**Kick-off: shelf-scanning inventory robot**

Supermarkets lose sales to empty shelves and wrong price labels, and staff can't check every aisle each day. We will build a robot that drives itself along the aisles during opening hours, photographs the shelves and reports gaps, misplaced goods and wrong prices.

What it must do:
- Cover a shelf face 500 mm away, from the floor to 2,000 mm, while moving at up to 0.3 m/s. Glossy labels must stay readable.
- Reach 0.8 m/s between aisles and run 3 hours at 400 W on a 25.6 V supply.
- Be no more than 2,000 mm high, 600 mm wide and 650 mm long, and turn on the spot within a 1,000 mm circle.
- Weigh 80 kg.
- Cross 13 mm door sills bevelled 1:2. Climb a 5% ramp, and hold on it with the power off.
- Stand a 100 N push at 1.5 m height in any direction (IEC 62368-1).
- Stop at a button even if the software has failed. One person must then be able to push it away without power or tools.
- Show its state to people ahead of it and behind it.
- Charge at the stores' docks, which have two contacts 48 mm apart, 90 mm above the floor.

It works indoors on hard floors, among shoppers, trolleys, string and hair.

We expect to build 250 a year. The aim is a build cost of $20,000 each, bought electronics included, with no more than $150,000 for all tooling. We are a sheet-metal and assembly shop. We have no moulding machines, and two fitters build each robot, so units must be tested on the bench before they go in.

**Design reasoning**

**Seeing two metres of shelf in one pass**

The shelf sets the layout. A camera that sees 11.8° to either side covers 2 × 500 × tan 11.8° = 209 mm of shelf. At 0.3 m/s that strip passes in 0.7 s. One camera on a lift would have to visit every height in that time, so I use a fixed column of 15 cameras. Eight of them stand 165 mm apart. The top five tilt up by 8° to 32°, and the lowest tilts 15° down. The top axis meets the shelf at 1,940 + 500 × tan 32° = 2,250 mm. The lowest two views join only if the lens also sees 15° up and down, so the frame stands upright.

Cameras on both sides would need 15 more, with their network ports. The cost aim rules that out: the robot scans on its left and comes back for the other side of the aisle. A mast in the middle would put the body between the low cameras and the shelf. The tower therefore stands on the left flank, with its black face outermost.

Thirty-two lamps light the shelf. The main lamp column is 150 mm ahead of the cameras, which are turned 5° aft. Its reflection in a flat label then lies atan(75/500) + 5° = 13.5° off the camera's axis, outside the frame. The second row of the top cluster reflects at about 10.5°, inside the frame's edge. I accept that because the next picture overlaps it.

**A tall body that must not sway**

With 450 mm between the drive wheels, 1 mm of sag on one side moves the top by 2,000/450 = 4.4 mm. Springs under the whole body would blur the pictures. Two drive wheels and four castors bolted rigidly would leave a drive wheel hanging over a dip. So each drive wheel shares a rocking arm with a small front castor, and the body stands firm on the two arm pivots and the two rear castors.

The arm rocks 7° each way. Over the 111 mm between the wheel's and the trailing castor's contacts that is 13.5 mm. With the drive wheels on the sill the body also pitches back about 1°, so the arms meet their buffers and the front castors hang nearly 2 mm clear. A coil over each axle presses with 86 N and moves 86 × 52/111 = 40 N from castor to drive wheel.

A mid-length axle would turn in about 730 mm. But each gearmotor is 134 mm long and the two nearly meet in the middle, so they would cut through the 284 mm battery. I put the axle 120 mm ahead of the tower's middle, with the battery behind it. The rear corner then swings 419 mm, a circle of 840 mm.

**Drive, brakes and tipping**

My sum of the pieces is about 92 kg, or 900 N, so I work with that.

- Ramp: 45 N, plus about 18 N of rolling drag. The motors' rated 5 N m each gives 2 × 5/0.075 = 133 N.
- Sill: the rear castors carry about 354 N, and the 1:2 bevel asks for half of that, 177 N. Peak torque of 12 N m each would give 320 N; the controller's limit of 9 N m leaves 240 N, enough for this and the drag. The drive wheels carry only 402 N, so the tyres need a grip of 195/402 = 0.49, and over 0.5 to climb the bevel themselves.
- Speed: 3,000 rpm through 25:1 on a 150 mm wheel is 0.94 m/s.
- Brakes: 0.25 N m × 25/0.075 m × 2 = 167 N. They hold the ramp and slow the robot at 1.8 m/s².

The centre of mass is estimated at 449 mm high and 162 mm behind the pivots, so the robot tips forward at about 9.81 × 162/449 = 3.5 m/s². The brakes stay well below that. Full motor torque would give 320/92 = 3.5 m/s² too, so the controller limits it to 9 N m at each wheel, which gives 240/92 = 2.6 m/s².

Each wheel's axle runs in two 6004 bearings. The wheel's middle is 25 mm outside the outer one, which carries 201 × 47/22 = 430 N against a static rating near 5 kN. The gearbox shaft is only keyed into the axle and carries no weight. If the whole 900 N came on one drive wheel, 225 mm out, the pivot shaft would see 900 × 84/400 = 190 MPa where it steps down to 16 mm beside the arm. S355 yields at about 345 MPa, so it takes that once. The step has no radius yet, and its fatigue life has to be worked out.

The tower pulls the balance to the left. A 4.7 kg steel block on the right brings it back by about 12 mm.

**One slot for the lidar**

A lidar at 256 mm height sees shins and trolley frames. It looks out through a 23 mm gap between the base deck and the body deck. The six posts and the solid aluminium riser that cross this gap all stand in the 90° behind the lidar, where it is blind. The same gap gives a spanner access to the skirt screws, lets cooling air in and holds the brake-release lever.

**The spine**

The tower's structure is one 160 × 80 mm aluminium extrusion, 1,705 mm long. A 100 N push at 1.5 m bends the profile less than 0.7 mm. Its foot is bolted and dowelled to the riser, and a steel angle ties it to the upper deck. At 430 m a year a die of our own is worth paying for, because it puts thick bands where screws are tapped and screw ports in the corners. A welded frame would need every mounting face machined.

**What 250 a year allows**

Injection tools for covers half a metre across would use up the tooling budget. The skirts, lower shells, hoods and tower cap are thermoformed in ABS or PC-ABS and trimmed. This asks for large radii and walls that open toward the tool. Flat and simply bent covers are cut from sheet.

The base is S235 sheet, mostly 3 mm, laser-cut and bent, located by tabs in slots, then welded and coated. Above it, decks and frames are aluminium to save mass. The swing arms are milled. Small odd shapes such as cable collars are printed in PA12. The lamp funnels, 8,000 a year, the tyres and the top window frames are moulded outside.

**Power, stopping and cables**

The bought 25.6 V, 60 Ah pack holds 1,536 Wh, or 3.8 hours at 400 W. The stop button has two contacts. Each one drops its own drive relay, brake relay and torque-off input, so either alone stops the robot without firmware. The lever then frees both brakes through one Bowden cable.

Camera cables run up the rear of the spine and lamp leads up its front. The cables of the drives and the nose rise through a lined window behind the lidar. The motor leads have slack for the arms.

**Building and servicing it**

The welded chassis comes first. The drives are built on the bench and slid onto the pivot shaft. Then come the battery, the nose, the body deck with its electronics, the spine, the body frame and computer, the upper cameras and the lamps. Covers go on last. The stop switch sits in the rear shell, so the stop circuit is proved once that is wired. With the rear skirt and the clamp off, the battery slides out backward. The hood is released by two screws under its brow.

**Check against the brief**

- Shelf coverage and readable labels: the geometry covers floor to 2,250 mm; lens, glare and blur at 0.3 m/s to be tested.
- Speed: met, 0.94 m/s. Running time: met by capacity, 3.8 hours.
- Size: met in plan, about 542 wide and 580 long. Height: not shown, as the drawn 2,000 leaves no room for tolerances; the tower must be shortened by their sum. Turning circle: met, 840 mm.
- Mass: missed, about 92 kg against 80. Weight is what resists the push: at 80 kg, the 103 N toward the shelf would become 103 × 80/92 = 90 N. I therefore ask the buyer whether 92 kg and some ballast are acceptable.
- Sill: to be tested, as the rocker runs out of travel and the tyres' grip isn't known; their compound must be chosen for it. A square 13 mm edge would stop the rear castors from a standstill.
- Ramp: met, 133 N to climb and 167 N to hold.
- Push: missed backward. With the rear castors turned forward, the arms first let the body lean back by about 1.4°, and I estimate that 95 N then tips it. Forward, the rear castors lift at about 92 N, as the coils push up behind the pivots; the body then leans 7° onto the arms' buffers and holds to about 104 N. Toward the shelf I estimate 103 N, and more away from it, as the balance lies to the left. All of these are to be tested. The rear castors and the tail must move back 30 mm, which adds 900 × 30/1,500 = 18 N backward and still fits the length and the circle. The castors' brackets would then overrun the ends of the tub walls and meet the battery clamp's lower screws, so the tub's rear has to be worked out with them. The steel block must grow to widen the margins forward and toward the shelf; by how much has to be worked out.
- Stop without software: met by the circuit. Pushing it away: to be tested.
- State shown: met, by lit panels front and rear and a light ring.
- Dock: contacts at 48 and 90 mm, as asked, but 26 mm behind the skirt's face. I ask the buyer whether the docks reach that far.
- Cost and tooling: not costed, and both must be before release. One-sided scanning, formed covers and laser-cut plates serve them.
- Bench tests: to be worked out. The drives, nose and switch tray go in whole, the power and control boards and the computer singly.
- String and hair: not shown. The castors and drive axles still need thread guards.

Two risks remain among shoppers. There is no bumper or safety-rated scanner, and the sensors don't see what is close beside the tail as it swings. A safety-rated scanner must look out of the front skirt, over the dock contacts and at most 200 mm up, because a child lying on the floor is under the lidar's 256 mm. A pressure-sensitive edge must run round the tail, and both must be wired into the stop circuit. The scanner's room and how fast the tail may then swing have to be worked out. The floor sensors at the nose also can't prevent a fall at full speed, since braking from 0.94 m/s takes 0.25 m. They only help at a crawl. Floor sensors mounted higher must trip the same circuit. They must look farther ahead than those 0.25 m by what a down ramp adds and by the way run before the brakes bite, which has to be measured.

I haven't drawn any of these changes into the model below. The castors, ballast, tower height, pivot shaft, tyres, thread guards, scanner, edge and floor sensors hold up its release, and so do the costing and the buyer's answers on the mass and the docks.

design.py (build123d, millimetres) builds the pieces and their assembly, and ends with product, the parts list, where each made piece names the folder of its shop programs. Its other words: bodies: what moves as one, the first standing still; joins: how the copies of a body hold; joints: a tree, each at 0 in the pose drawn; stops: copies that meet at the end of a range; couples: gears, screws, belts and cables; rolls: how it runs on the floor; springs: their two ends; cables: drawn only; order: each copy with the way it comes from, and how far; show: about six seconds of the product at work; along: threaded on before the wire is fixed; yearly: how many are made in a year; spec: the ratings, loads, sizes and flows of such a product; drives: what moves each axis; unit: two parts of one bought reducer or screw; harnesses: wires and cables with their ends, holds and runs, cut to length. Part 1 of 5:

FILE: design.py
"""Shelf-scanning inventory robot: a two-wheel base on four castors, a formed body and a camera tower on the left flank.

Pieces are drawn in the robot's own frame: +y is forward, +x its right. The origin lies on the floor in the body's middle plane,
abreast of the tower's middle. The assembly stands turned by STANCE, with the black sensor face toward -y and the rear toward +x.
"""
import functools
import math
from collections import defaultdict
from contextlib import contextmanager

from build123d import *


def grid(xs, ys):
    return [(x, y) for x in xs for y in ys]


def pair(size):
    return (-size, size)


def sin(degrees):
    return math.sin(math.radians(degrees))


def cos(degrees):
    return math.cos(math.radians(degrees))


def tan(degrees):
    return math.tan(math.radians(degrees))


# ---------------------------------------------------------------- sizes: covers
HEIGHT = 2000
WALL = 3  # all covers
SEAM = 1.2  # gap between covers
GLUE, PANE_GLUE = 0.05, 0.14  # bond lines; the thicker one lies between a pane and a formed cover
SKIRT_FOOT, SKIRT_TOP, SKIRT_TUCK, SKIRT_SINK = 30, 245, 34, 5  # the tuck's radius ends SKIRT_SINK under the edge
RING_Z, RING_H, RING_W, RING_HOLE, RING_FILM = 270, 15, 32, 9.6, 0.5
RING_SLEEVE, RING_FLANGE = (4.3, 9, RING_H + 0.7), (15, 1.5)  # the screws clamp the sleeves, and the acrylic floats under their flanges
RING_SCREW_Z = RING_Z + RING_SLEEVE[2] + RING_FLANGE[1]
SHELL_Z, WAIST_Z, HOOD_Z, CROWN_Z = 286, 665, 668, 1010
# Outlines in plan: half width, nose, tail, crown radii of nose and tail, front and rear corner radii
FOOT_PLAN = (260, 313, -270, 1750, 2400, 40, 124)
SKIRT_PLAN = (252, 305, -254, 1750, 2400, 34, 108)
RING_PLAN = (256, 310, -252, 1750, 2400, 28, 105)
WAIST_PLAN = (230, 283, -228, 850, 2000, 26, 80)
HOOD_PLAN = (230, 420, -228, 3000, 2000, 26, 80)
CROWN_PLAN = (187.5, 420, -226, 3000, 2000, 26, 78)
FACE_AXIS_Y = -150  # the hood's face is curved about an upright axis here
FACE_PROFILE = ((306, 666), (288, 784), (253, 906))  # y, z
ROOF_R, ROOF_APEX_Y, ROOF_APEX_Z = 1950, 320, 995
FOREHEAD_R, HOOD_EDGE_R = 75, 26
BROW_Y, BROW_LEAN = 258, 46  # the brow's underside leaves the hood's rim here, and leans forward
ROOF_SEAM_X, ROOF_SEAM_Y, ROOF_SEAM_R, ROOF_SEAM_Z = 176, -208, 50, 880
ROOF_LEDGE = (188, 11, 890)  # half width, lap under the hood, and foot
TOWER_LEDGE, TOWER_LEDGE_TURNS, LEDGE_PLAY = (90, 18, 10), {"Front": 7.9, "Rear": 11.1}, 0.1  # turned about the roof's centre
FRONT_SEAM_LOW, FRONT_SEAM_HIGH = 265, 230  # y of the front shell's edge at ring and waist
SKIRT_SEAM_FRONT, SKIRT_SEAM_REAR = 264, -153
LIP_W, LIP_DIP, LIP_BACK, LIP_FLANGE, ARCH_BLEND = 250, 13, 250, 10, 150
ARCH_Y, ARCH_W, ARCH_H = 62, 300, 24  # over the side grille
GRILLE_Y, GRILLE_SLOTS, GRILLE_PITCH = 18, 12, 7.5
SCOOP_Y, SCOOP_LEAN, SCOOP_H, SCOOP_W, SCOOP_SPLAY, SCOOP_RIM_R = -225, 7, 170, 176, 13, 14
REAR_SLOT, REAR_SLOT_Z, REAR_PANE = (52, 17, 3.5), 847, (58, 25, 2)
FRONT_PANEL, FRONT_PANEL_Z = (198, 122, 12), 845  # width, height, corner radius
REAR_PANEL, REAR_PANEL_Z = (248, 125, 20), 528
LENS_LAP, LENS_T, FILTER_T = 10, 2, 1.5
STOP_Z, STOP_HOLE, STOP_BEZEL = 389, 22.3, 38  # 22.3 panel hole to IEC 60947-5-1
DOCK_WINDOW, DOCK_Z = (120, 57, 7), 90
CASTOR_ARCH = ((135, 20), (200, 82), (240, 82), (276, 36))  # x, z, seen from the rear
WHEEL_RELIEF, FRONT_RELIEF, REAR_RELIEF = (150, 43), (60, 38), (20, 56)  # length and top of the trims that keep the skirts' tuck 5 off the wheels
SERVICE_PORT, SERVICE_PORT_X, SERVICE_PORT_Z = (19, 19, 4.5), -182, 178
SERVICE_HOLE, SERVICE_HOLE_AT, SERVICE_HOLE_WAY = 10, (-244, -199, 172), (2, 1, 0)
TOWER_OUT, TOWER_IN, TOWER_HALF, TOWER_R = -282, -119, 148, 45
TOWER_SEAM_Z, CAP_Z = 730, 1992
PLUG_X, PLUG_Z, PLUG_HOLE = -208, 1333, 20
POD_X, POD_W, POD_Z, POD_TOP, POD_RIM, POD_R = -204, 131, 1867, 1999, 4.4, 16
POD_DRAFT, CAP_DRAFT, CAP_PLAY, LEDGE = 1, 3, 0.3, (5, 2.5)
POD_LOW_Y, POD_HIGH_Y = 162, 186
POD_OPENING = ((-250, -167), (1876, 1982), 6)  # x, z, corner radius; in the shell behind the window
PANE_PORT_X, PANE_PORT_DROP = -242, 30  # the round port in the rear top window
KINK_Y, KINK_Z, PANE_T, PANE_LEANS = 152, 1930, 2, (6, 26)  # the top windows bend in at mid height
VENT_ROWS, VENT_PITCH, VENT_Z, VENT_SLOT = 8, 13, 1882, (56, 6)
SIDE_CAMERA_Z = 1838
FOOT_Z, FOOT_TOP, FOOT_R, FOOT_DEEP, SILL_SCREW_Y = 35, 250, 22, 29, (35, 72)
FACE_T = 5
FACE_BACK = TOWER_OUT + FACE_T
FACE_HALF = TOWER_HALF - WALL - 0.5
LIDAR_SLOT_Y = -74  # the slot through the black face ends here
FLANK_Y = TOWER_HALF + SEAM  # where the body's covers end beside the tower

# ---------------------------------------------------------------- sizes: the tower's optics
LAMP_Y, LAMP_Z, LAMP_PITCH, STRIP_LAMPS, STRIPS = 47, 318, 63, 7, 3
CLUSTER_Y, CLUSTER_Z, TOP_LAMP_Z = (60, -6), (1703, 1766, 1820, 1874), 1938
COLUMN = [(LAMP_Y, LAMP_Z + k * LAMP_PITCH) for k in range(STRIP_LAMPS * STRIPS + 1)]
LAMPS = COLUMN + [(y, z) for z in CLUSTER_Z for y in CLUSTER_Y]
TOP_LAMPS = [(y, TOP_LAMP_Z) for y in CLUSTER_Y]
LAMP_MOUTH, TOP_LAMP_MOUTH = (50, 36, 12), (50, 60, 12)
DEPTH_Y, DEPTH_Z, DEPTH_SLOT = -52, [344 + 310 * k for k in range(6)], (30, 50, 4.5)
CAMERA_Y, CAMERA_YAW, PORT_W = LAMP_Y - 150, -5, 20  # the cameras look aft, past the lamps' glare on glossy labels
# Height of each port, and its camera's upward tilt
CAMERAS = [(128, -15), (250, 0), *[(411 + 165 * k, 0) for k in range(8)], (1652, 8), (1719, 14), (1786, 20), (1853, 26), (1940, 32)]
BAFFLE_DEEP, BAFFLE_FOOT, BAFFLE_T, BAFFLE_HOLE = 35, 25, 1.2, 14
BAFFLE_R = 0.8  # inside, between floor and wall; one wall more outside
BOARD_T = 1.6
RAIL_W, RAIL_H, RAIL_BASE, RAIL_FIN, RAIL_FINS = 50, 32, 4, 1.8, (-24.1, -8, 8, 24.1)
RAIL_SPAN, CLUSTER_RAIL_SPAN = (292, 1969), (1678, 1969)
STRIP_L, STRIP_Z = 420, [LAMP_Z + (STRIP_LAMPS * k + STRIP_LAMPS // 2) * LAMP_PITCH for k in range(STRIPS)]
STRIP_SCREWS, STRIP_CLEARS = [(-16, v * LAMP_PITCH) for v in (-2.5, -0.5, 1.5)] + [(16, 2.5 * LAMP_PITCH)], [(0, v * LAMP_PITCH) for v in (-2.5, 1.5)]
CLUSTER_BOARD = ((-31, 85), (1618, 1968))  # y, z
CLUSTER_SCREWS = [(LAMP_Y - 16, 1675), (LAMP_Y - 16, 1958), (LAMP_Y - 16, 1793), (CLUSTER_Y[1] - 16, 1735), (CLUSTER_Y[1] - 16, 1905)]
CLUSTER_CLEARS = [(LAMP_Y, 1904), (CLUSTER_Y[1], 1735), (CLUSTER_Y[1], 1904)]

# ---------------------------------------------------------------- sizes: chassis
PLATE, SHEET = 3, 2  # chassis and decks; brackets and frames
EDGE_BREAK, WINDOW_RIM = 0.3, 100  # on the plates that a hand reaches under the skirt or in the lidar gap; holes with a shorter rim stay as cut
CLEAR = {3: 3.4, 4: 4.5, 5: 5.5, 6: 6.6, 8: 9}
CLINCH_HOLE = {3: 4.2, 4: 5.4, 5: 6.4, 6: 8.7}
TUB_HALF, TUB_Y, TUB_Z, BASE_Z = 112, (-240, 272), 30, 241
BASE_TOP, DECK_Z = BASE_Z + PLATE, RING_Z - PLATE
TAB, TAB_PLAY, TAB_Y, SLIDE_PLAY = (30, 2.5), 0.1, (-120, 190), 0.3  # tabs in slots locate the welded plates; what slides in between the walls has play at each side
EAR_Z, EAR_TOPS = 70, (90, 125)  # ears and tongues back the skirts against a kick, and take their hooks
HOOK_REACH, HOOK_LIP, HOOK_UNDER, HOOK_GAP, HOOK_SLOT, SKIRT_DROP = 20, 10, 6, 5, (4, 30), 5
OUTRIGGER_X, OUTRIGGER_Z, LEFT_TONGUE, RIGHT_TONGUE = 190, 105, (-65, -25), (-70, 34)
WEIGHT, WEIGHT_AT, WEIGHT_THREAD = (60, 100, 100), (200, -18), 20  # counters the tower's side moment
WEIGHT_SCREWS = [(WEIGHT_AT[0], WEIGHT_AT[1] + y) for y in pair(28)]
HAND_HOLE = ((170, 235), (150, 215))  # y, z: the way to the motors' leads
WALL_WINDOWS, FLOOR_WINDOWS = [(pair(60), (122, 218)), ((-132, -94), (88, 218))], [(-185, 40), (195, 250)]
FLOOR_HOLES, TRAY_HOLES = grid(pair(92), (-212, 62, 180)), grid(pair(92), (-170, 40))  # they hold the plates on the mill, and drain them before coating
# Castors: wheel, tread, height, plate (length, width, thickness), bolt pitch (along, across), bolt, trail, hub, axle, race (diameter, height),
# place, and the half width and reach of bracket and tongue
CASTOR_MOUNT = dict(pitch=(48, 48), bolt=6)
REAR_CASTOR = dict(CASTOR_MOUNT, d=75, w=25, h=100, plate=(60, 60, 2.5), trail=24, hub=30, axle=8, race=(48, 9), at=(196, -182), bracket=(36.5, 214), tongue=(30, 228))
FRONT_CASTOR = dict(CASTOR_MOUNT, d=40, w=11, h=60, plate=(60, 60, 2), trail=14, hub=14, axle=6, race=(40, 8), at=(190, 245))  # under the toe of a swing arm
BUFFER_BRACKET, BUFFER_TONGUE = (28, 182, 38), (21, 249)  # half width, reach and height
BATTERY, BATTERY_NOSE, BATTERY_Z, PAD_T, PAD_SQUEEZE = (216, 284, 165), 78, 70, 10, 3
BATTERY_TAIL = BATTERY_NOSE - BATTERY[1]
CLAMP_Y = BATTERY_TAIL - PAD_T + PAD_SQUEEZE
PLUG_BAY, PLUG_BAY_Z, GRIP_X, GRIP_Z, GRIP_DEEP = 40, 160, (-100, -8), (160, 212), 40
BATTERY_WINDOW = ((14, 56), (-190, -166), 8)
RELEASE_AT, RELEASE_ARM, RELEASE_TURN, RELEASE_L, RELEASE_Z = (98, -234), 22, 40, 100, (7, 17)  # the brakes' hand lever lies in the lidar gap at the rear
RELEASE_HOLES, RELEASE_ABUTMENT = [(-50, 17), (-7, 19)], 26
RELEASE_SCREWS = [(RELEASE_AT[0] + x, RELEASE_AT[1] + y) for x, y in RELEASE_HOLES]
CLAMP_SCREWS, NOSE_SCREWS = [(-229, 96), (-229, 140)], [(254, 128), (254, 184)]  # y, z in the tub's walls
LIDAR_Y, LIDAR_Z, LIDAR_SCREWS = 240, 209, grid(pair(20), pair(15))
CONTACT_X, DOCK_BLOCK, DOCK_SCREWS = 24, (108, 44, 10), [(-47, 0), (47, 0)]
DROP_X, DROP_Z, DROP_EARS, EAR_T = 84, 62, 11, 2.5
END_WASHER, CONTACT_WASHER = (CLEAR[6], 28, 4), (4.3, 16, 1.2)
CABLE_WINDOW = (pair(52), (92, 168), 14)  # x, y, corner radius
COLLAR_T, COLLAR_LIP, COLLAR_PLAY = 2, 3, 0.3
MAIN_AT, MAIN_TURN, MAIN_TAB_W, MAIN_HOLE, MAIN_TRAVEL = (-177.5, -234.2), 21, 32, 16.2, 2.5  # the main switch stands square behind the service port
POSTS = [(-70, 148), (70, 148), (208, 12), (178, -150), (-124, -184), (124, -184)]
SKIRT_FIXES = {"Front skirt": [("front", x) for x in (-150, 150)], "Rear skirt": [("rear", x) for x in (-130, 130)], "Right skirt": [("right", y) for y in (-108, 40, 230)], "Left skirt": [("left", y) for y in (205, 245)]}
SKIRT_REACH, SOCKET_HOLE = 40, 13  # the skirts' screws take a spanner through the lidar gap, or a socket through the body deck

# ---------------------------------------------------------------- sizes: drives; inside the skirt
WHEEL_D, WHEEL_W, TRACK, AXLE_Y = 150, 40, 450, 120
AXLE_Z, WHEEL_X = WHEEL_D / 2, (TRACK - WHEEL_W) / 2
RIM_D, DISH_D, WEB, WEB_HOLES = 136, 126, (11, 27), (6, 80, 24)  # holes: count, circle, diameter
TREAD_KEY = (6, 4)  # diameter and depth of the holes in the rim that the tread fills
# Each arm rocks between its drive wheel and a front castor, so both keep their share of the load on a sill, and the body stands firm on the pivots
PIVOT_Y, PIVOT_Z, PIVOT_D, SHAFT_D, BUSH_D, ROCK = 172, 48, 16, 20, 18, 7  # 7 degrees are 13.5 between wheel and castor
ARM_X, ARM_T, ARM_L, NOSE_D, SPRING_PAD = 142, 42, 64, 65, 113
BUFFER_D, BUFFER_H, BUFFER_STUD, BUFFER_Y = 25, 20, 18, (58, FRONT_CASTOR["at"][1])  # over the arm's tail and toe
TAIL_TOP, TOE_TOP = (round(PIVOT_Z + (OUTRIGGER_Z - BUFFER_H - PIVOT_Z) * cos(ROCK) - (abs(y - PIVOT_Y) + BUFFER_D / 2) * sin(ROCK), 1) for y in BUFFER_Y)
ARM_TAIL, CASTOR_PAD_X, CASTOR_PAD_Y = 40, 222, (213, 277)
ARM_OUTLINE = [  # y, z, radius
    (ARM_TAIL, TAIL_TOP, 3), (ARM_TAIL, 58, 6), (104, 39, 30), (188, 30, 16), (196, FRONT_CASTOR["h"], 12), (CASTOR_PAD_Y[1], FRONT_CASTOR["h"], 2),
    (CASTOR_PAD_Y[1], TOE_TOP, 2), (168, TOE_TOP, 12), (145, SPRING_PAD, 6), (96, SPRING_PAD, 6), (78, TAIL_TOP, 12),
]
SHAFT_SHOULDER, SHAFT_END = ARM_X - 1.2, ARM_X + ARM_T + 1.3
BEARING, BEARING_SEAT = (20, 42, 12), 20.01  # 6004 on 20 k6
BEARING_SHOULDER, SPACER_L = 36, 10
SEAT_X = ARM_X + ARM_L - 2 * BEARING[2] - SPACER_L
PILOT_D, PILOT_ROOM, GEAR_PCD, GEAR_SHAFT, GEAR_D = 40, (40.3, 3.5), 52, 14, 62
GEAR_SCREWS = [(GEAR_PCD / 2 * cos_a, GEAR_PCD / 2 * sin_a) for cos_a in (-0.5 ** 0.5, 0.5 ** 0.5) for sin_a in (-0.5 ** 0.5, 0.5 ** 0.5)]
GEAR_L, MOTOR_L, BRAKE_L, ENCODER_L, RATIO = 56, 41, 25, 12, 25
AXLE_HEAD, AXLE_SOCKET, AXLE_L = (26.5, 26), 23, 59.5  # head: diameter, length
WHEEL_KEY, GEAR_KEY = (6, 14, 3.5, 2.8), (5, 16, 3, 2.3)  # DIN 6885: width, length, depth in shaft and hub
WHEEL_KEY_AT = WHEEL_X + WEB[0] + WHEEL_KEY[1] / 2 - SEAT_X
# The coil over each axle, 86 N as fitted, moves load from the castor to the drive wheel
SPRING_X, SPRING_D, SPRING_WIRE, SPRING_COILS, SPRING_L, SPRING_FREE, SPRING_POCKET = ARM_X + ARM_T / 2, 36, 3, 8, 98, 128, 6
SPRING_Z = SPRING_PAD - SPRING_POCKET
JACKS = grid(pair(SPRING_X), [AXLE_Y])
JACK_L, JACK_SOCKET, SEAT_T, SEAT_POST = 40, (7, 6), 5, 40  # the spring goes in free; its screw, run home, presses the seat down to the fitted length

# ---------------------------------------------------------------- sizes: spine and frame
SPINE_X, SPINE_HALF, SPINE_T, SPINE_TOP, FOOT_T = (-208, -128), 80, 2, 1990, 15
SPINE_RIB, OUTER_RIB, INNER_RIB = 5, (39, 70), (21, 31)  # the short walls and these bands of y are thick enough to tap
SPINE_Z = RING_Z + FOOT_T
SPINE_PORTS = grid((SPINE_X[0] + 7, SPINE_X[1] - 7), pair(SPINE_HALF - 7))
FOOT_X, FOOT_Y = (-238, -98), (-84, 92)
FOOT_BOLTS = [(-224, -64), (-224, -14), (-112, -64), (-112, -14), (-112, 30), (-112, 78)]
FOOT_DOWELS = [(-224, -39), (-112, 54)]
RISER_OUTLINE = [(FOOT_X[0], -SPINE_HALF), (FOOT_X[1], -SPINE_HALF), (FOOT_X[1], FOOT_Y[1]), (-144, FOOT_Y[1]), (FOOT_X[0], -2)]  # inside the lidar's blind wedge
RISER_BOLTS = [(-198, -58), (-136, -50), (-198, 15), (-136, 70)]
FRAME_Y, FRAME_HALF, FLANGE = (-160, 185), 150, 26
FRAME_SCREWS = grid(pair(128), (FRAME_Y[0] + 16, FRAME_Y[1] + 16))
TRAY_Z, TRAY_X, TRAY_SCREWS = 480, (-10, 150), [(10, 464), (130, 464)]
UPPER_Z, UPPER_NOTCH_R = 640, 40  # the round corners of the tower's notch leave the deck whole under the frame's left rear screw
TIE_SCREWS, TIE_Z = [(SPINE_X[1] + 24, y) for y in pair(50)], UPPER_Z + 26
RIVET_NUTS, RIVET_HEAD = {4: (6.1, 9, 5.5, 10), 5: (7, 10, 6.5, 12)}, 1  # hole, head, and the depths at which the thread starts and ends
TIE_X = SPINE_X[1] + RIVET_HEAD
CONTROLLER, CONTROLLER_AT = (140, 90, 30), (0, 0)
CONVERTER, CONVERTER_AT = (74, 44, 30), (140, 157)
SWITCH, SWITCH_AT = (100, 150, 42), [(85, -72), (85, 96)]
COMPUTER, COMPUTER_AT = (200, 180, 95), (35, -38)
POWER_BOARD, POWER_AT = ((-62, 50), (-95, 128)), (144, 0)  # its spans about that place
POWER_SCREWS = grid(pair(45), (-90, 0, 123))
CONTROL_BOARD, CONTROL_AT = (160, 76), (0, -91)
STATUS_BOARD, STATUS_STAND_Y, STANDOFF = (170, 90), 168, 8
FANS, FAN_PITCH, FAN_BORE, FAN_T, FAN_LEAD = [(-24, 98), (58, 98)], 71.5, 76.4, 25, (-25, 40, 20)
# The fans draw room air from the lidar gap by duct and plenum, and the shroud leads all of it along the computer's fins
DUCT_T, DUCT_X, DUCT_FRONT, DUCT_FLANGE, DUCT_PLAY = 1, (-82, 100), 267, 18, 0.5
PLENUM_BACK, PLENUM_Z, SHROUD_FRONT, SHROUD_GAP, FIN_H = 52, 570, 142, 8, 12
INTAKE_SLOT, INTAKE_SLOTS = (48, 11), [(side * (37 + 14 * k), 239) for side, count in ((-1, 3), (1, 5)) for k in range(count)]
DUCT_SCREWS, PLENUM_SCREWS = (grid((DUCT_X[0] - 10, DUCT_X[1] + 10), levels) for levels in ((310, 450), (584, 620)))
SHROUD_X = [COMPUTER_AT[0] + s for s in pair(COMPUTER[0] / 2 + DUCT_PLAY + DUCT_T)]
SHROUD_SCREWS = grid((SHROUD_X[0] - 10, SHROUD_X[1] + 10), (70, 126))
COMPUTER_WINDOW, FAN_WINDOW = ((164, 206), (-64, 56), 12), ((-118, -88), (100, 140), 12)
CROSS_Z, GROMMET = 500, (30, 24, 37, 2.2, SPINE_T)  # hole, bore, flange, its thickness, panel
FACE_LEVELS, FOOT_LEVEL, FACE_SCREW_Y, CAP_SCREW_Z = (330, 680, 820, 1155, 1485), 190, 128, HEIGHT - WALL - 17
FACE_BRACKET_HOLES = (-202, -188, -174)
SHELL_LEVELS = (1750, 1930)  # here the black face is screwed to the tower shells alone
STAY_LEVELS, STAY_X, STAY_SLOT = (955, 1450, 1858), -148, (11, 7.3)  # the shells' inner walls are stayed on screw heads in the spine, and can grow in length
SEAM_TAB, SEAM_TAB_LEVELS = (16, 40, 5), (1080, 1320, 1560, 1775, 1940)  # each shell has a tab behind the other
FOOT_BRACKET_SCREWS, FACE_BRACKET_SCREWS = FACE_BRACKET_HOLES[:2], FACE_BRACKET_HOLES[1:]
CAP_SCREWS = grid(pair(50), [CAP_SCREW_Z])
BRACKET_W, BRACKET_PAD, BRACKET_FOOT, BRACKET_HOLE = 26, 22, 26, 17  # bonded to the covers
SHELL_FIXES = {"Front shell": [("front", x) for x in (-142, 142)], "Rear shell": [("rear", x) for x in (-120, 120)], "Right panel": [("right", y) for y in (-118, 75, 205)], "Left panel": [("left", y) for y in (168, 210)]}
HOOD_FIXES = [(1, -85), (1, 172), (-1, 189)]  # side, y
REAR_HOOD_X, REAR_STAND_Y, REAR_STAND_Z = 66, -165, 785
STUD_Z, STUD_REACH, STUD_GROMMET = 700, 36, (12, 8, 16, 2, PLATE)
TOF, TOF_X, TOF_EYES, TOF_EYE = (50, 26, 20), -220, grid(pair(7), [0]), 11  # its eyes are emitter and receiver
GASKET, TOF_GAP = (46, 17.5, 5), 3.7  # each stands square to its pane, and a foam gasket parts the eyes right up to it
HOOD_LOCKS, CATCH_Z, BROW_STAND_X = grid(pair(17), [656.5]), 724, 75  # the hood's two screws are reached through the dip under the brow
CAMERA, CAMERA_LENS, CAMERA_FRONT, CAMERA_SCREWS = (29, 40), 24, 36, (120, 134)  # body and its length; the lens's length; distances behind the port
DEPTH, DEPTH_EARS, DEPTH_BACK = (28, 48, 30), 30, -246


# ---------------------------------------------------------------- helpers
LOW = (Align.CENTER, Align.CENTER, Align.MIN)
HIGH = (Align.CENTER, Align.CENTER, Align.MAX)
FAR = 2500
RIGHT, LEFT, FORWARD, BACK, UP, DOWN = (Vector(*way) for way in ((1, 0, 0), (-1, 0, 0), (0, 1, 0), (0, -1, 0), (0, 0, 1), (0, 0, -1)))


def block(x=(-FAR, FAR), y=(-FAR, FAR), z=(-FAR, FAR)):
    return Solid.make_box(max(x) - min(x), max(y) - min(y), max(z) - min(z), Plane((min(x), min(y), min(z))))


def outline(points, radius=0):
    """A polygon with rounded corners."""
    points = list(points)
    if sum(a[0] * b[1] - a[1] * b[0] for a, b in zip(points, points[1:] + points[:1])) < 0:
        points.reverse()
    with BuildSketch() as sketch:
        Polygon(*points, align=None)
        if radius:
            fillet(sketch.vertices(), radius)
    return sketch.sketch


def window(x, y, radius=0):
    return outline([(x[0], y[0]), (x[1], y[0]), (x[1], y[1]), (x[0], y[1])], radius)


def drills(plane, points, diameter, depth=None):
    """Drills that enter a plane at its points, against its normal; through all without a depth."""
    lift, length = (0, depth) if depth else (FAR, 2 * FAR)
    return [Solid.make_cylinder(diameter / 2, length, Plane(plane.from_local_coords((*point, lift)), z_dir=-plane.z_dir)) for point in points]


def arch(width, rise):
    """The radius of an arc of that chord and rise."""
    return (width ** 2 / 4 + rise ** 2) / (2 * rise)


def seat(origin, z=(0, 0, 1), x=None):
    """A place whose z axis points along z."""
    return Plane(origin, x_dir=x, z_dir=z).location


def at_x(x):
    return Plane.YZ.offset(x)


def at_y(y):
    """Seen from the rear: its normal points to -y."""
    return Plane.XZ.offset(-y)


def at_z(z):
    return Plane.XY.offset(z)


def rounded(corners):
    """A polygon from (x, y, radius)."""
    with BuildSketch() as sketch:
        add(outline([corner[:2] for corner in corners]))
        for x, y, radius in corners:
            if radius:
                fillet(sketch.vertices().sort_by_distance((x, y, 0))[0], radius)
    return sketch.sketch


def strip(points, t=SHEET, radius=None):
    """The section of a bent sheet: the points run along one face, the metal lies to their left, and the inner radius is t."""
    radius, points = radius or t, [Vector(*point) for point in points]
    ways = [(b - a).normalized() for a, b in zip(points, points[1:])]
    near, far = [], []
    for point, before, after in zip(points, ways[:1] + ways, ways + ways[-1:]):
        turn = round(before.cross(after).Z, 6)
        other = point + Vector(0, 0, 1).cross(before + after) * (t / (1 + before.dot(after)))
        near.append((point.X, point.Y, turn and radius + t * (turn > 0)))
        far.append((other.X, other.Y, turn and radius + t * (turn < 0)))
    return rounded(near + far[::-1])


def turned(profile):
    """A solid of revolution about z from (radius, z)."""
    with BuildPart() as part:
        with BuildSketch(Plane.XZ):
            add(outline(profile))
        revolve(axis=Axis.Z)
    return part.part


def sleeve(bore, outside, length, edge=0.3):
    r, R = bore / 2, outside / 2
    return turned([(r, edge), (r + edge, 0), (R - edge, 0), (R, edge), (R, length - edge), (R - edge, length), (r + edge, length), (r, length - edge)])


def open_rims(plate, way):
    """The cut edges on one side of a plate: the rim of each window, then the outline, or the end of the flange that points that way."""
    faces = plate.faces().filter_by(GeomType.PLANE).filter_by(lambda face: face.normal_at().dot(way) > 0.999).sort_by(Axis((0, 0, 0), way))
    return [rim for face in faces for rim in face.inner_wires() if rim.length > WINDOW_RIM] + [faces[-1].outer_wire()]


def edges_broken(blank, way=UP):
    with BuildPart() as plate:
        add(blank)
        chamfer([edge for side in pair(way) for rim in open_rims(plate.part, side) for edge in rim.edges()], EDGE_BREAK)
    return plate.part


def corners(size, inset, centre=(0, 0)):
    return [(centre[0] + x, centre[1] + y) for x, y in grid(pair(size[0] / 2 - inset), pair(size[1] / 2 - inset))]


def ears(size, centre=(0, 0)):
    """The four holes in the side flanges of a boxed unit."""
    return [(centre[0] + x, centre[1] + y) for x, y in grid(pair(size[0] / 2 + 6), pair(size[1] / 2 - 6))]


# ---------------------------------------------------------------- the skin
def plan(half, nose, tail, nose_crown, tail_crown, front_r, rear_r, inset=0):
    with BuildSketch() as sketch:
        Rectangle(2 * (half - inset), FAR)
        with Locations((0, nose - nose_crown)):
            Circle(nose_crown - inset, mode=Mode.INTERSECT)
        with Locations((0, tail + tail_crown)):
            Circle(tail_crown - inset, mode=Mode.INTERSECT)
        fillet(sketch.vertices().group_by(Axis.Y)[-1], max(front_r - inset, 14))
        fillet(sketch.vertices().group_by(Axis.Y)[0], rear_r - inset)
    return sketch.sketch


@functools.cache
def skirt_body(inset):
    with BuildPart() as body:
        for z, sizes in ((SKIRT_FOOT - SKIRT_SINK, FOOT_PLAN), (SKIRT_TOP + 10, SKIRT_PLAN)):
            with BuildSketch(Plane.XY.offset(z)):
                add(plan(*sizes, inset))
        loft(ruled=True)
        if inset:
            split(bisect_by=Plane.XY.offset(SKIRT_FOOT - SKIRT_SINK + inset))
        fillet(body.faces().sort_by(Axis.Z)[0].edges(), SKIRT_TUCK - inset)
    return body.part


@functools.cache
def lower_body(inset):
    with BuildPart() as body:
        for z, sizes in ((RING_Z + RING_H, RING_PLAN), (WAIST_Z + 1, WAIST_PLAN)):
            with BuildSketch(Plane.XY.offset(z)):
                add(plan(*sizes, inset))
        loft(ruled=True)
    return body.part


@functools.cache
def hood_body(inset):
    with BuildPart() as dome:  # face and roof, blended at the forehead
        with BuildSketch(Plane.YZ):
            face = Edge.make_three_point_arc(*FACE_PROFILE)
            with Locations(face.arc_center):
                Circle(face.radius - inset)
            add(window((FACE_AXIS_Y, FAR), (WAIST_Z - 25, CROWN_Z)), mode=Mode.INTERSECT)
        revolve(axis=Axis((0, FACE_AXIS_Y, 0), (0, 0, 1)))
    with BuildPart() as crown:
        add(dome.part.rotate(Axis((0, FACE_AXIS_Y, 0), (0, 0, 1)), 180))
        add(block(x=pair(260), y=(-260, FAR)), mode=Mode.INTERSECT)
        with Locations((0, ROOF_APEX_Y, ROOF_APEX_Z - ROOF_R)):
            Sphere(ROOF_R - inset, rotation=(0, 90, 0), mode=Mode.INTERSECT)
        fillet(crown.edges().sort_by_distance((0, FACE_PROFILE[-1][0], ROOF_APEX_Z))[0], FOREHEAD_R - inset)
    with BuildPart() as body:
        for z, sizes in ((WAIST_Z - 3, HOOD_PLAN), (CROWN_Z, CROWN_PLAN)):
            with BuildSketch(Plane.XY.offset(z)):
                add(plan(*sizes, inset))
        loft(ruled=True)
        add(crown.part, mode=Mode.INTERSECT)
        skin = crown.part.shell()
        rim = [e for e in body.edges() if (e @ 0.5).Z > HOOD_Z and skin.distance_to(e @ 0.5) < 0.01 and (abs((e @ 0.5).X) > 100 or (e @ 0.5).Y < 0)]
        fillet(rim, HOOD_EDGE_R - inset)
    return body.part


SCOOP_FLOOR = Plane((0, SCOOP_Y, WAIST_Z), x_dir=(1, 0, 0), z_dir=(0, -cos(SCOOP_LEAN), sin(SCOOP_LEAN)))
SCOOP_WALL = 50  # its walls open by this angle
BROW = Plane((0, BROW_Y - 7, HOOD_Z), x_dir=(-1, 0, 0), z_dir=(0, cos(BROW_LEAN), -sin(BROW_LEAN)))


@functools.cache
def scoop(grow):
    """The hollow in the rear hood that lets the rear sensor see the floor."""
    with BuildPart() as hollow:
        for height in (-grow, 45):
            wider = height * tan(SCOOP_WALL) + grow / cos(SCOOP_WALL)
            top, foot = SCOOP_H + wider, -80 - wider
            half = [SCOOP_W / 2 + wider / cos(SCOOP_SPLAY) + (SCOOP_H - v) * tan(SCOOP_SPLAY) for v in (top, foot)]
            with BuildSketch(SCOOP_FLOOR.offset(height)):
                add(outline([(-half[1], foot), (half[1], foot), (half[0], top), (-half[0], top)], 24 + wider / 2))
        loft(ruled=True)
        fillet(hollow.faces().sort_by(Axis(SCOOP_FLOOR.origin, SCOOP_FLOOR.z_dir))[0].edges(), 10 + grow)
    return hollow.part


def scooped_body(inset, lift=0):
    """The hood's body less the scoop, blended at the scoop's rim."""
    hollow = Pos(SCOOP_FLOOR.y_dir * lift) * scoop(inset)
    with BuildPart() as body:
        add(hood_body(inset))
        add(hollow, mode=Mode.SUBTRACT)
        skins = (hood_body(inset).shell(), hollow.shell())
        fillet([e for e in body.edges() if (e @ 0.5).Z > WAIST_Z and all(skin.distance_to(e @ 0.5) < 0.01 for skin in skins)], SCOOP_RIM_R - inset)
    return body.part


def scoop_ceiling():
    slope, root = 90 - SCOOP_WALL - SCOOP_LEAN, SCOOP_FLOOR.from_local_coords((0, SCOOP_H, 0))
    return Plane((0, root.Y - (REAR_SLOT_Z - root.Z) * tan(slope), REAR_SLOT_Z), x_dir=(1, 0, 0), z_dir=(0, -cos(slope), -sin(slope)))


def side_plane(side, low, high):
    """The flat flank through two (half width, height) pairs; x runs to the viewer's right."""
    lean = math.degrees(math.atan2(low[0] - high[0], high[1] - low[1]))
    return Plane((side * low[0], 0, low[1]), x_dir=(0, side, 0), z_dir=(side * cos(lean), 0, sin(lean)))


def flank(side):
    return side_plane(side, (RING_PLAN[0], RING_Z + RING_H), (WAIST_PLAN[0], WAIST_Z + 1))


HOOD_FLANK = side_plane(1, (HOOD_PLAN[0], WAIST_Z - 3), (CROWN_PLAN[0], CROWN_Z))


# ---------------------------------------------------------------- what is trimmed off the formed covers
def panel_opening(sizes, z, x=0):
    return window((x - sizes[0] / 2, x + sizes[0] / 2), (z - sizes[1] / 2, z + sizes[1] / 2), sizes[2])


def disc(centre, diameter):
    with BuildSketch() as sketch:
        with Locations(centre):
            Circle(diameter / 2)
    return sketch.sketch


def roof_seam(grow):
    """The hood's share of the roof, from above."""
    x, y, edge = ROOF_SEAM_X + grow, ROOF_SEAM_Y - grow, -TOWER_HALF - grow
    with BuildSketch() as sketch:
        add(outline([(-x, y), (x, y), (x, edge), (400, edge), (400, 400), (-400, 400), (-400, edge), (-x, edge)]))
        fillet(sketch.vertices().group_by(Axis.Y)[0], ROOF_SEAM_R + grow)
        fillet([v for v in sketch.vertices() if abs(v.Y - edge) < 0.01 and abs(v.X) < 300], 8 - grow)
    return sketch.sketch


def tower_room():
    return window((TOWER_OUT - 100, TOWER_IN + SEAM), pair(FLANK_Y), TOWER_R + SEAM)


def blended_arch(width, rise, sink=0.3):
    """An arch on the x axis whose ends run out in a radius."""
    radius = arch(width, rise)
    with BuildSketch() as sketch:
        add(disc((0, rise - radius), 2 * radius))
        add(window(pair(FAR), (-sink, FAR)), mode=Mode.INTERSECT)
        add(window(pair(1.1 * width), (-40, -sink)))
        fillet([v for v in sketch.vertices() if abs(v.Y + sink) < 0.01 and abs(v.X) < width / 2 + 10], ARCH_BLEND)
    return sketch.sketch


def side_arch():
    return at_x(HOOD_PLAN[0]) * Pos(ARCH_Y, HOOD_Z) * blended_arch(ARCH_W, ARCH_H)


def brow_arch():
    rise = (FACE_PROFILE[0][0] - 5 - BROW_Y) / tan(BROW_LEAN)
    radius = arch(2 * (HOOD_PLAN[0] - HOOD_EDGE_R), rise)
    return disc((0, HOOD_Z + rise - radius), 2 * radius)


def lip_dip():
    return Pos(0, WAIST_Z) * Rot(0, 0, 180) * blended_arch(LIP_W, LIP_DIP)


def relief(middle, length, top):
    """A shallow notch in a skirt's lower edge."""
    return outline([(middle - length / 2 - 1.5 * top, 0), (middle - length / 2, top), (middle + length / 2, top), (middle + length / 2 + 1.5 * top, 0)], 10)


def front_reliefs():
    return [relief(x, *FRONT_RELIEF) for x in pair(FRONT_CASTOR["at"][0])]


def side_reliefs(side):
    return [relief(AXLE_Y, *WHEEL_RELIEF)] + [relief(SKIRT_SEAM_REAR, *REAR_RELIEF)] * (side > 0)


def castor_arch(side):
    return outline([(side * x, z) for x, z in (*CASTOR_ARCH, (CASTOR_ARCH[-1][0], -20), (CASTOR_ARCH[0][0], -20))], 14)


def service_port():
    return panel_opening(SERVICE_PORT, SERVICE_PORT_Z, SERVICE_PORT_X)


FRONT_SEAM = Plane((0, FRONT_SEAM_LOW, SHELL_Z), x_dir=(1, 0, 0), z_dir=(0, WAIST_Z - SHELL_Z, FRONT_SEAM_LOW - FRONT_SEAM_HIGH))


# ---------------------------------------------------------------- pieces: body covers
def make_front_skirt():
    with BuildPart() as skirt:
        add(skirt_body(0))
        add(block(y=(SKIRT_SEAM_FRONT, FAR), z=(SKIRT_FOOT, SKIRT_TOP)), mode=Mode.INTERSECT)
        add(skirt_body(WALL), mode=Mode.SUBTRACT)
        for opening in (panel_opening(DOCK_WINDOW, DOCK_Z), *front_reliefs()):
            extrude(Plane.XZ * opening, amount=-FAR, mode=Mode.SUBTRACT)
    return skirt.part


def make_rear_skirt():
    with BuildPart() as skirt:
        add(skirt_body(0))
        add(block(y=(-FAR, SKIRT_SEAM_REAR), z=(SKIRT_FOOT, SKIRT_TOP)), mode=Mode.INTERSECT)
        add(skirt_body(WALL), mode=Mode.SUBTRACT)
        for opening in (castor_arch(-1), castor_arch(1), service_port()):
            extrude(Plane.XZ * opening, amount=FAR, mode=Mode.SUBTRACT)
        add(drills(Plane(SERVICE_HOLE_AT, z_dir=-Vector(SERVICE_HOLE_WAY)), [(0, 0)], SERVICE_HOLE, 12), mode=Mode.SUBTRACT)
    return skirt.part


def side_skirt(side, rear):
    with BuildPart() as skirt:
        add(skirt_body(0))
        add(block((0, side * FAR), (rear, SKIRT_SEAM_FRONT - SEAM), (SKIRT_FOOT, SKIRT_TOP)), mode=Mode.INTERSECT)
        add(skirt_body(WALL), mode=Mode.SUBTRACT)
        for opening in side_reliefs(side):
            extrude(Plane.YZ * opening, amount=side * FAR, mode=Mode.SUBTRACT)
    return skirt.part


def make_right_skirt():
    return side_skirt(1, SKIRT_SEAM_REAR + SEAM)


def make_left_skirt():
    return side_skirt(-1, FLANK_Y)


def make_front_shell():
    with BuildPart() as shell:
        add(lower_body(0))
        add(block(z=(SHELL_Z, WAIST_Z)), mode=Mode.INTERSECT)
        split(bisect_by=FRONT_SEAM)
        add(lower_body(WALL), mode=Mode.SUBTRACT)
        extrude(Plane.XZ * lip_dip(), amount=-FAR, mode=Mode.SUBTRACT)
    return shell.part


def make_lip_tray():
    """The dished lip under the brow; its flange is bonded behind the front shell's dip."""
    radius = arch(LIP_W, LIP_DIP)
    under_dip = lambda depth: Plane.XZ * disc((0, WAIST_Z - LIP_DIP + radius), 2 * (radius + depth))
    with BuildPart() as hollow:
        add(lower_body(2 * WALL))
        extrude(under_dip(WALL), amount=-FAR, mode=Mode.SUBTRACT)
    with BuildPart() as tray:
        add(lower_body(WALL + PANE_GLUE))
        add(block(pair(LIP_W / 2), (LIP_BACK, FAR)), mode=Mode.INTERSECT)
        extrude(under_dip(LIP_FLANGE), amount=-FAR, mode=Mode.INTERSECT)
        extrude(under_dip(0), amount=-FAR, mode=Mode.SUBTRACT)
        add(hollow.part, mode=Mode.SUBTRACT)
    return tray.part


def make_rear_shell():
    with BuildPart() as shell:
        add(lower_body(0))
        add(block(y=(-FAR, -FLANK_Y), z=(SHELL_Z, WAIST_Z + 1.5 - SEAM / 2)), mode=Mode.INTERSECT)
        add(lower_body(WALL), mode=Mode.SUBTRACT)
        for opening in (panel_opening(REAR_PANEL, REAR_PANEL_Z), disc((0, STOP_Z), STOP_HOLE)):
            extrude(Plane.XZ * opening, amount=FAR, mode=Mode.SUBTRACT)
    return shell.part


def side_panel(side, rear):
    plane = flank(side)
    low, high = ((z - plane.origin.Z) / plane.y_dir.Z for z in (SHELL_Z, WAIST_Z))
    with BuildPart() as panel:
        with BuildSketch(plane):
            add(outline([(side * rear, low), (side * (FRONT_SEAM_LOW - SEAM), low), (side * (FRONT_SEAM_HIGH - SEAM), high), (side * rear, high)], 1))
        extrude(amount=-WALL)
    return panel.part


def make_right_panel():
    return side_panel(1, -TOWER_HALF)


def make_left_panel():
    return side_panel(-1, FLANK_Y)


def make_hood():
    with BuildPart() as hood:
        add(hood_body(0))
        add(block(z=(HOOD_Z, FAR)), mode=Mode.INTERSECT)
        add(hood_body(WALL), mode=Mode.SUBTRACT)
        add(block(y=(-FAR, -TOWER_HALF - 10), z=(0, ROOF_SEAM_Z)), mode=Mode.SUBTRACT)
        extrude(roof_seam(0), amount=FAR, mode=Mode.INTERSECT)
        extrude(tower_room(), amount=FAR, mode=Mode.SUBTRACT)
        extrude(side_arch(), amount=25, both=True, mode=Mode.SUBTRACT)
        for opening in (brow_arch(), panel_opening(FRONT_PANEL, FRONT_PANEL_Z)):
            extrude(Plane.XZ * opening, amount=-FAR, mode=Mode.SUBTRACT)
    return hood.part


def rear_slot():
    return panel_opening(REAR_SLOT, REAR_SLOT_Z)


def make_rear_hood():
    with BuildPart() as hood:
        add(scooped_body(0))
        add(block(y=(-FAR, -FLANK_Y), z=(WAIST_Z + 1.5 + SEAM / 2, FAR)), mode=Mode.INTERSECT)
        add(scooped_body(WALL), mode=Mode.SUBTRACT)
        extrude(Plane.XY.offset(ROOF_SEAM_Z) * roof_seam(SEAM - 0.2), amount=FAR, mode=Mode.SUBTRACT)
        extrude(Plane.XZ * rear_slot(), amount=FAR, mode=Mode.SUBTRACT)
    return hood.part


def status_lens(body, sizes, z, way):
    with BuildPart() as lens:
        add(body(WALL + PANE_GLUE))
        add(block(pair(sizes[0] / 2 + LENS_LAP), (0, way * FAR), (z - sizes[1] / 2 - LENS_LAP, z + sizes[1] / 2 + LENS_LAP)), mode=Mode.INTERSECT)
        add(body(WALL + PANE_GLUE + LENS_T), mode=Mode.SUBTRACT)
    return lens.part


def make_front_status_lens():
    return status_lens(hood_body, FRONT_PANEL, FRONT_PANEL_Z, 1)


def make_rear_status_lens():
    return status_lens(lower_body, REAR_PANEL, REAR_PANEL_Z, -1)


def make_brow_plate():
    rise = (FACE_PROFILE[0][0] - 5 - BROW_Y - WALL - 0.4) / sin(BROW_LEAN)
    with BuildPart() as plate:
        with BuildSketch(BROW):
            with BuildLine():
                rim = [(x, brow_edge(x)) for x in (0, 45, 90, 130, 170)]
                ThreePointArc(rim[4], rim[3], rim[2])
                ThreePointArc(rim[2], rim[1], rim[0])
                Polyline(rim[4], (rim[4][0], 0), (0, 0))
                mirror(about=Plane.YZ)
            make_face()
            add(window(pair(28), (6, rise - 5), 4), mode=Mode.SUBTRACT)
        extrude(amount=-WALL)
    return plate.part


def inside_face(x, z):
    """The y of the bond line inside the hood's face."""
    face = Edge.make_three_point_arc(*FACE_PROFILE)
    radius = face.arc_center.X + math.sqrt((face.radius - WALL - GLUE) ** 2 - (z - face.arc_center.Y) ** 2) - FACE_AXIS_Y
    return FACE_AXIS_Y + math.sqrt(radius ** 2 - x ** 2)


def brow_edge(x):
    """How far the brow plate runs up its slope before it meets the hood's inside."""
    reach = 0
    for _ in range(6):
        reach = (inside_face(x, HOOD_Z + reach * cos(BROW_LEAN)) - SEAM / 2 - BROW.origin.Y) / sin(BROW_LEAN)
    return reach


def make_brow_window():
    with BuildPart() as pane:
        extrude(BROW * outline([(-32, brow_edge(32) - 4), (-41, 0), (0, -12), (41, 0), (32, brow_edge(32) - 4)], 3), amount=FILTER_T)
    return pane.part


def make_rear_window():
    with BuildPart() as pane:
        with BuildSketch(scoop_ceiling().offset(PANE_GLUE)):
            RectangleRounded(*REAR_PANE)
        extrude(amount=FILTER_T)
    return pane.part


def make_vent_strip():
    with BuildPart() as vent:
        with BuildSketch(HOOD_FLANK.offset(-WALL - GLUE)):
            add(window((ARCH_Y - ARCH_W / 2 - 12, ARCH_Y + ARCH_W / 2 + 12), (3.5, ARCH_H + 13), 2))
            with Locations((GRILLE_Y, 15)):
                with GridLocations(GRILLE_PITCH, 0, GRILLE_SLOTS, 1):
                    SlotOverall(16, 3.5, rotation=90, mode=Mode.SUBTRACT)
        extrude(amount=-WALL)
    return vent.part


def make_dock_bezel():
    wide, high, radius = DOCK_WINDOW
    back = TUB_Y[1] + DOCK_BLOCK[2] + 0.5
    with BuildPart() as bezel:
        add(skirt_body(WALL + GLUE))
        extrude(Plane.XZ * panel_opening((wide + 12, high + 8, radius + 4), DOCK_Z + 1), amount=-FAR, mode=Mode.INTERSECT)
        add(block(y=(-FAR, back)), mode=Mode.SUBTRACT)
        extrude(at_y(back + 2) * panel_opening(DOCK_WINDOW, DOCK_Z), amount=-100, mode=Mode.SUBTRACT)
        extrude(Plane.XZ * panel_opening((DOCK_BLOCK[0] + 4, DOCK_BLOCK[1] + 4, 6), DOCK_Z), amount=-FAR, mode=Mode.SUBTRACT)
    return bezel.part


def ring_band(outer, inner):
    with BuildSketch() as band:
        add(plan(*RING_PLAN, outer))
        add(plan(*RING_PLAN, inner), mode=Mode.SUBTRACT)
        add(window((-FAR, 0), pair(FLANK_Y)), mode=Mode.SUBTRACT)
    return band.sketch


def light_ring(y):
    """A clear guide: its polished faces carry the strip's light out to the diffuser."""
    with BuildPart() as ring:
        with BuildSketch(at_z(RING_Z)):
            add(ring_band(RING_FILM, RING_W))
            add(window(pair(FAR), y), mode=Mode.INTERSECT)
            with Locations(*RING_SCREWS):
                Circle(RING_HOLE / 2, mode=Mode.SUBTRACT)  # room for the acrylic to grow
        extrude(amount=RING_H)
    return ring.part


def make_front_light_ring():
    return light_ring((FLANK_Y, FAR))


def make_side_light_ring():
    return light_ring(pair(FLANK_Y - 0.6))


def make_rear_light_ring():
    return light_ring((-FAR, -FLANK_Y))


SLEEVE_PROFILE = [(RING_SLEEVE[1] / 2 - 0.5, 0), (RING_SLEEVE[1] / 2, 0.5), (RING_SLEEVE[1] / 2, RING_SLEEVE[2]), (RING_FLANGE[0] / 2, RING_SLEEVE[2]), (RING_FLANGE[0] / 2, RING_SCREW_Z - RING_Z)]


def make_ring_sleeve():
    bore = RING_SLEEVE[0] / 2
    return turned([(bore, 0), *SLEEVE_PROFILE, (bore, SLEEVE_PROFILE[-1][1])])


def make_ring_led_strip():
    with BuildPart() as tape:
        extrude(at_z(RING_Z + 3) * ring_band(RING_W, RING_W + 1.5), amount=10)
    return tape.part


def make_ring_diffuser():
    with BuildPart() as film:
        extrude(at_z(RING_Z) * ring_band(0, RING_FILM), amount=RING_H)
    return film.part

# ---------------------------------------------------------------- pieces: brackets bonded to the covers
def cover_bracket(lean, hole, reach=BRACKET_HOLE, t=SHEET):
    """Its pad lies on the cover at x = 0 and leans inward; its foot stands on z = 0."""
    with BuildPart() as bracket:
        extrude(Plane.XZ * strip([(BRACKET_PAD * tan(lean), BRACKET_PAD), (0, 0), (reach + BRACKET_FOOT - BRACKET_HOLE, 0)], t), amount=BRACKET_W / 2, both=True)
        fillet(bracket.edges().filter_by(Axis.Z).group_by(Axis.X)[-1], 4)
        add(drills(Plane.XY, [(reach, 0)], hole), mode=Mode.SUBTRACT)
    return bracket.part


SKIRT_LEAN, SHELL_LEAN = -2.5, 4


def make_skirt_bracket():
    return cover_bracket(SKIRT_LEAN, CLINCH_HOLE[4], SKIRT_REACH)


def make_skirt_hook():
    """Its lip rises into a slot of the chassis, and holds the skirt's lower edge in."""
    lip = HOOK_REACH + SHEET / 2
    with BuildPart() as hook:
        extrude(Plane.XZ * strip([(BRACKET_PAD * tan(-SKIRT_LEAN), BRACKET_PAD), (0, 0), (lip, 0), (lip, HOOK_LIP)]), amount=BRACKET_W / 2, both=True)
    return hook.part


def make_shell_foot_bracket():
    return cover_bracket(SHELL_LEAN, 7.8)  # drops over the head of a ring screw


def make_shell_top_bracket():
    return cover_bracket(SHELL_LEAN, 5.5)


def make_hood_stud_bracket():
    return cover_bracket(SCOOP_LEAN, 5.5, STUD_REACH, PLATE)


def make_hood_top_bracket():
    return cover_bracket(SCOOP_LEAN, 5.5)


def make_tower_shell_bracket():
    return cover_bracket(0, CLINCH_HOLE[4])


TOWER_INSIDE, TOP_PORTS = TOWER_IN - WALL - GLUE, SPINE_PORTS[2:]


def make_tower_top_bracket():
    return cover_bracket(0, CLEAR[8], TOWER_INSIDE - TOP_PORTS[0][0])


def make_tower_stay():
    reach = TOWER_INSIDE - STAY_X
    with BuildPart() as stay:
        add(cover_bracket(0, STAY_SLOT[1], reach))
        with BuildSketch():
            with Locations((reach, 0)):
                SlotOverall(*STAY_SLOT, rotation=90)
        extrude(amount=SHEET, mode=Mode.SUBTRACT)
    return stay.part


def make_seam_tab():
    with BuildPart() as tab:
        with BuildSketch():
            RectangleRounded(*SEAM_TAB[:2], 6)
        extrude(amount=SEAM_TAB[2])
    return tab.part


ROOF_CENTRE = (ROOF_APEX_Y, ROOF_APEX_Z - ROOF_R)  # y, z


def make_tower_ledge():
    """The hood's edge lies on it. Its top has the roof's radius, and z = 0 at the roof's centre."""
    long, high, thick = TOWER_LEDGE
    radius = math.sqrt((ROOF_R - WALL - LEDGE_PLAY) ** 2 - (TOWER_IN + SEAM) ** 2)
    with BuildPart() as ledge:
        with BuildSketch(at_x(TOWER_IN)):
            add(window(pair(long / 2), (radius - high, radius + high), 3))
            Circle(radius, mode=Mode.INTERSECT)
        extrude(amount=thick)
    return ledge.part


def make_roof_ledge():
    """Bonded inside the rear hood; it runs on under the seam, and the hood's roof lies on it."""
    half, lap, foot = ROOF_LEDGE
    with BuildPart() as ledge:
        add(hood_body(WALL + PANE_GLUE))
        add(block(pair(half), (-FAR, -FLANK_Y - WALL), (foot, FAR)), mode=Mode.INTERSECT)
        add(hood_body(2 * WALL + PANE_GLUE), mode=Mode.SUBTRACT)
        extrude(roof_seam(-lap), amount=FAR, mode=Mode.SUBTRACT)
    return ledge.part


def on_wall(wall, along, z, low, high, lean, up=1):
    """The place of a cover bracket on the inside of a wall that runs from one (height, plan) to another."""
    way = 1 if wall in ("front", "right") else -1

    def point(s, height):
        share = (height - low[0]) / (high[0] - low[0])
        if wall in ("right", "left"):
            return Vector(way * (low[1][0] + (high[1][0] - low[1][0]) * share - WALL), s, height)
        depths = [abs(p[k]) - p[k + 2] + math.sqrt((p[k + 2] - WALL) ** 2 - s ** 2) for p in (low[1], high[1]) for k in [1 if way > 0 else 2]]
        return Vector(s, way * (depths[0] + (depths[1] - depths[0]) * share), height)

    left, right = (point(along + s, z) for s in pair(BRACKET_W / 2))
    middle = (left + right) / 2
    inward = (right - left).cross(Vector(0, 0, 1)).normalized()
    inward *= -math.copysign(1, inward.dot(middle))
    proud = max((point(along + s, z + up * BRACKET_PAD) - middle).dot(inward) for s in pair(BRACKET_W / 2)) - BRACKET_PAD * tan(lean)
    return seat(middle + inward * (max(proud, 0) + GLUE), (0, 0, up), inward)


def hole_of(place, reach=BRACKET_HOLE):
    return tuple((place * Pos(reach, 0, 0)).position)[:2]


SKIRT_WALLS = ((SKIRT_FOOT - SKIRT_SINK, FOOT_PLAN), (SKIRT_TOP + 10, SKIRT_PLAN))
SHELL_WALLS = ((RING_Z + RING_H, RING_PLAN), (WAIST_Z + 1, WAIST_PLAN))
HOOD_WALLS = ((WAIST_Z - 3, HOOD_PLAN), (CROWN_Z, CROWN_PLAN))
SKIRT_BRACKETS = {name: [on_wall(*fix, BASE_Z, *SKIRT_WALLS, SKIRT_LEAN, -1) for fix in fixes] for name, fixes in SKIRT_FIXES.items()}
HOOK_FIXES = {
    "Front skirt": [("front", x, EAR_Z) for x in pair(TUB_HALF - PLATE / 2)], "Rear skirt": [("rear", x, EAR_Z) for x in pair(TUB_HALF - PLATE / 2)],
    "Right skirt": [("right", WEIGHT_AT[1], OUTRIGGER_Z), ("right", BUFFER_Y[1], OUTRIGGER_Z)], "Left skirt": [("left", BUFFER_Y[1], OUTRIGGER_Z)],
}
SKIRT_HOOKS = {name: [on_wall(wall, along, z - HOOK_UNDER, *SKIRT_WALLS, -SKIRT_LEAN) for wall, along, z in fixes] for name, fixes in HOOK_FIXES.items()}
FOOT_BRACKETS = {name: [on_wall(*fix, RING_SCREW_Z, *SHELL_WALLS, SHELL_LEAN) for fix in fixes] for name, fixes in SHELL_FIXES.items()}
TOP_BRACKETS = {name: [on_wall(*fix, UPPER_Z, *SHELL_WALLS, SHELL_LEAN) for fix in fixes] for name, fixes in SHELL_FIXES.items()}
HOOD_BRACKETS = [on_wall("right" if side > 0 else "left", y, STUD_Z, *HOOD_WALLS, SCOOP_LEAN) for side, y in HOOD_FIXES]
SCOOP_BRACKETS = {z: [seat((x, SCOOP_Y + (z - WAIST_Z) * tan(SCOOP_LEAN) + (WALL + GLUE) / cos(SCOOP_LEAN), z), x=(0, 1, 0)) for x in pair(REAR_HOOD_X)] for z in (STUD_Z, REAR_STAND_Z)}
SKIRT_SCREWS = [hole_of(place, SKIRT_REACH) for places in SKIRT_BRACKETS.values() for place in places]
RING_SCREWS, TOP_SCREWS = ([hole_of(place) for places in kind.values() for place in places] for kind in (FOOT_BRACKETS, TOP_BRACKETS))
REAR_HOOD_SCREWS = [hole_of(place) for place in SCOOP_BRACKETS[REAR_STAND_Z]]
STUDS = [hole_of(place, STUD_REACH) for place in HOOD_BRACKETS + SCOOP_BRACKETS[STUD_Z]]
STUD_SEAT = STUD_Z - UPPER_Z - 2
STUD_THREAD, STUD_BULB = 8, 8.6
STUD_PROFILE = [(0, 0), (6, 0), (6, -STUD_SEAT), (3.9, -STUD_SEAT), (3.9, -STUD_SEAT - 7), (STUD_BULB / 2, -STUD_SEAT - 8), (STUD_BULB / 2, -STUD_SEAT - 10), (2.5, -STUD_SEAT - 15), (0, -STUD_SEAT - 15)]


def make_hood_stud():
    with BuildPart() as stud:
        add(turned(STUD_PROFILE))
        add(blind_thread(Plane.XY, (0, 0), 4, STUD_THREAD), mode=Mode.SUBTRACT)
    return stud.part


# ---------------------------------------------------------------- pieces: tower covers
def tower_section(inset):
    with BuildSketch() as sketch:
        add(window((TOWER_OUT - inset, TOWER_IN - inset), pair(TOWER_HALF - inset)))
        fillet(sketch.vertices().group_by(Axis.X)[-1], TOWER_R - inset)
    return sketch.sketch


def tower_shell(way):
    with BuildPart() as shell:
        with BuildSketch(Plane.XY.offset(TOWER_SEAM_Z + SEAM / 2)):
            add(tower_section(0))
            add(tower_section(WALL), mode=Mode.SUBTRACT)
            add(window(pair(FAR), (way * SEAM / 2, way * FAR)), mode=Mode.INTERSECT)
        extrude(amount=CAP_Z - TOWER_SEAM_Z - SEAM)
        add(drills(Plane.XZ, [(PLUG_X, PLUG_Z)], PLUG_HOLE), mode=Mode.SUBTRACT)
        with BuildSketch(Plane.YZ.offset(TOWER_IN)):
            with Locations(*[(way * (8 + VENT_SLOT[0] / 2), VENT_Z + k * VENT_PITCH) for k in range(VENT_ROWS)]):
                SlotOverall(*VENT_SLOT)
            with Locations((0, SIDE_CAMERA_Z + 10)):
                RectangleRounded(26, 50, 12)
        extrude(amount=-WALL, mode=Mode.SUBTRACT)
        extrude(Plane.XZ * window(*POD_OPENING), amount=FAR, both=True, mode=Mode.SUBTRACT)
    return shell.part


def make_front_tower_shell():
    return tower_shell(1)


def make_rear_tower_shell():
    return tower_shell(-1)


def make_tower_strip():
    """The tower's wall beside the body, under the horizontal seam."""
    with BuildPart() as wall:
        extrude(Plane.XZ * outline([(TOWER_OUT, RING_Z + 2), (-RING_PLAN[0] + 10, RING_Z + 2), (-WAIST_PLAN[0] + 20, TOWER_SEAM_Z - SEAM / 2), (TOWER_OUT, TOWER_SEAM_Z - SEAM / 2)], 1), amount=WALL / 2, both=True)
    return wall.part


def pane_line(low, high):
    return [(KINK_Y + low * tan(PANE_LEANS[0]), KINK_Z - low), (KINK_Y, KINK_Z), (KINK_Y + high * tan(PANE_LEANS[1]), KINK_Z + high)]


def on_pane(x, up, way):
    """The inside of the front or rear top window, that far up from its kink."""
    lean = PANE_LEANS[1] if up > 0 else -PANE_LEANS[0]
    return Plane((x, way * (KINK_Y + up * sin(lean)), KINK_Z + up * cos(lean)), x_dir=RIGHT, z_dir=(0, way * cos(lean), -sin(lean)))


PANE_BEND = 12
PANE_X, PANE_Z = (POD_X - POD_W / 2 + POD_RIM, POD_X + POD_W / 2 - POD_RIM), (POD_Z + POD_RIM, POD_TOP - POD_RIM - 1)
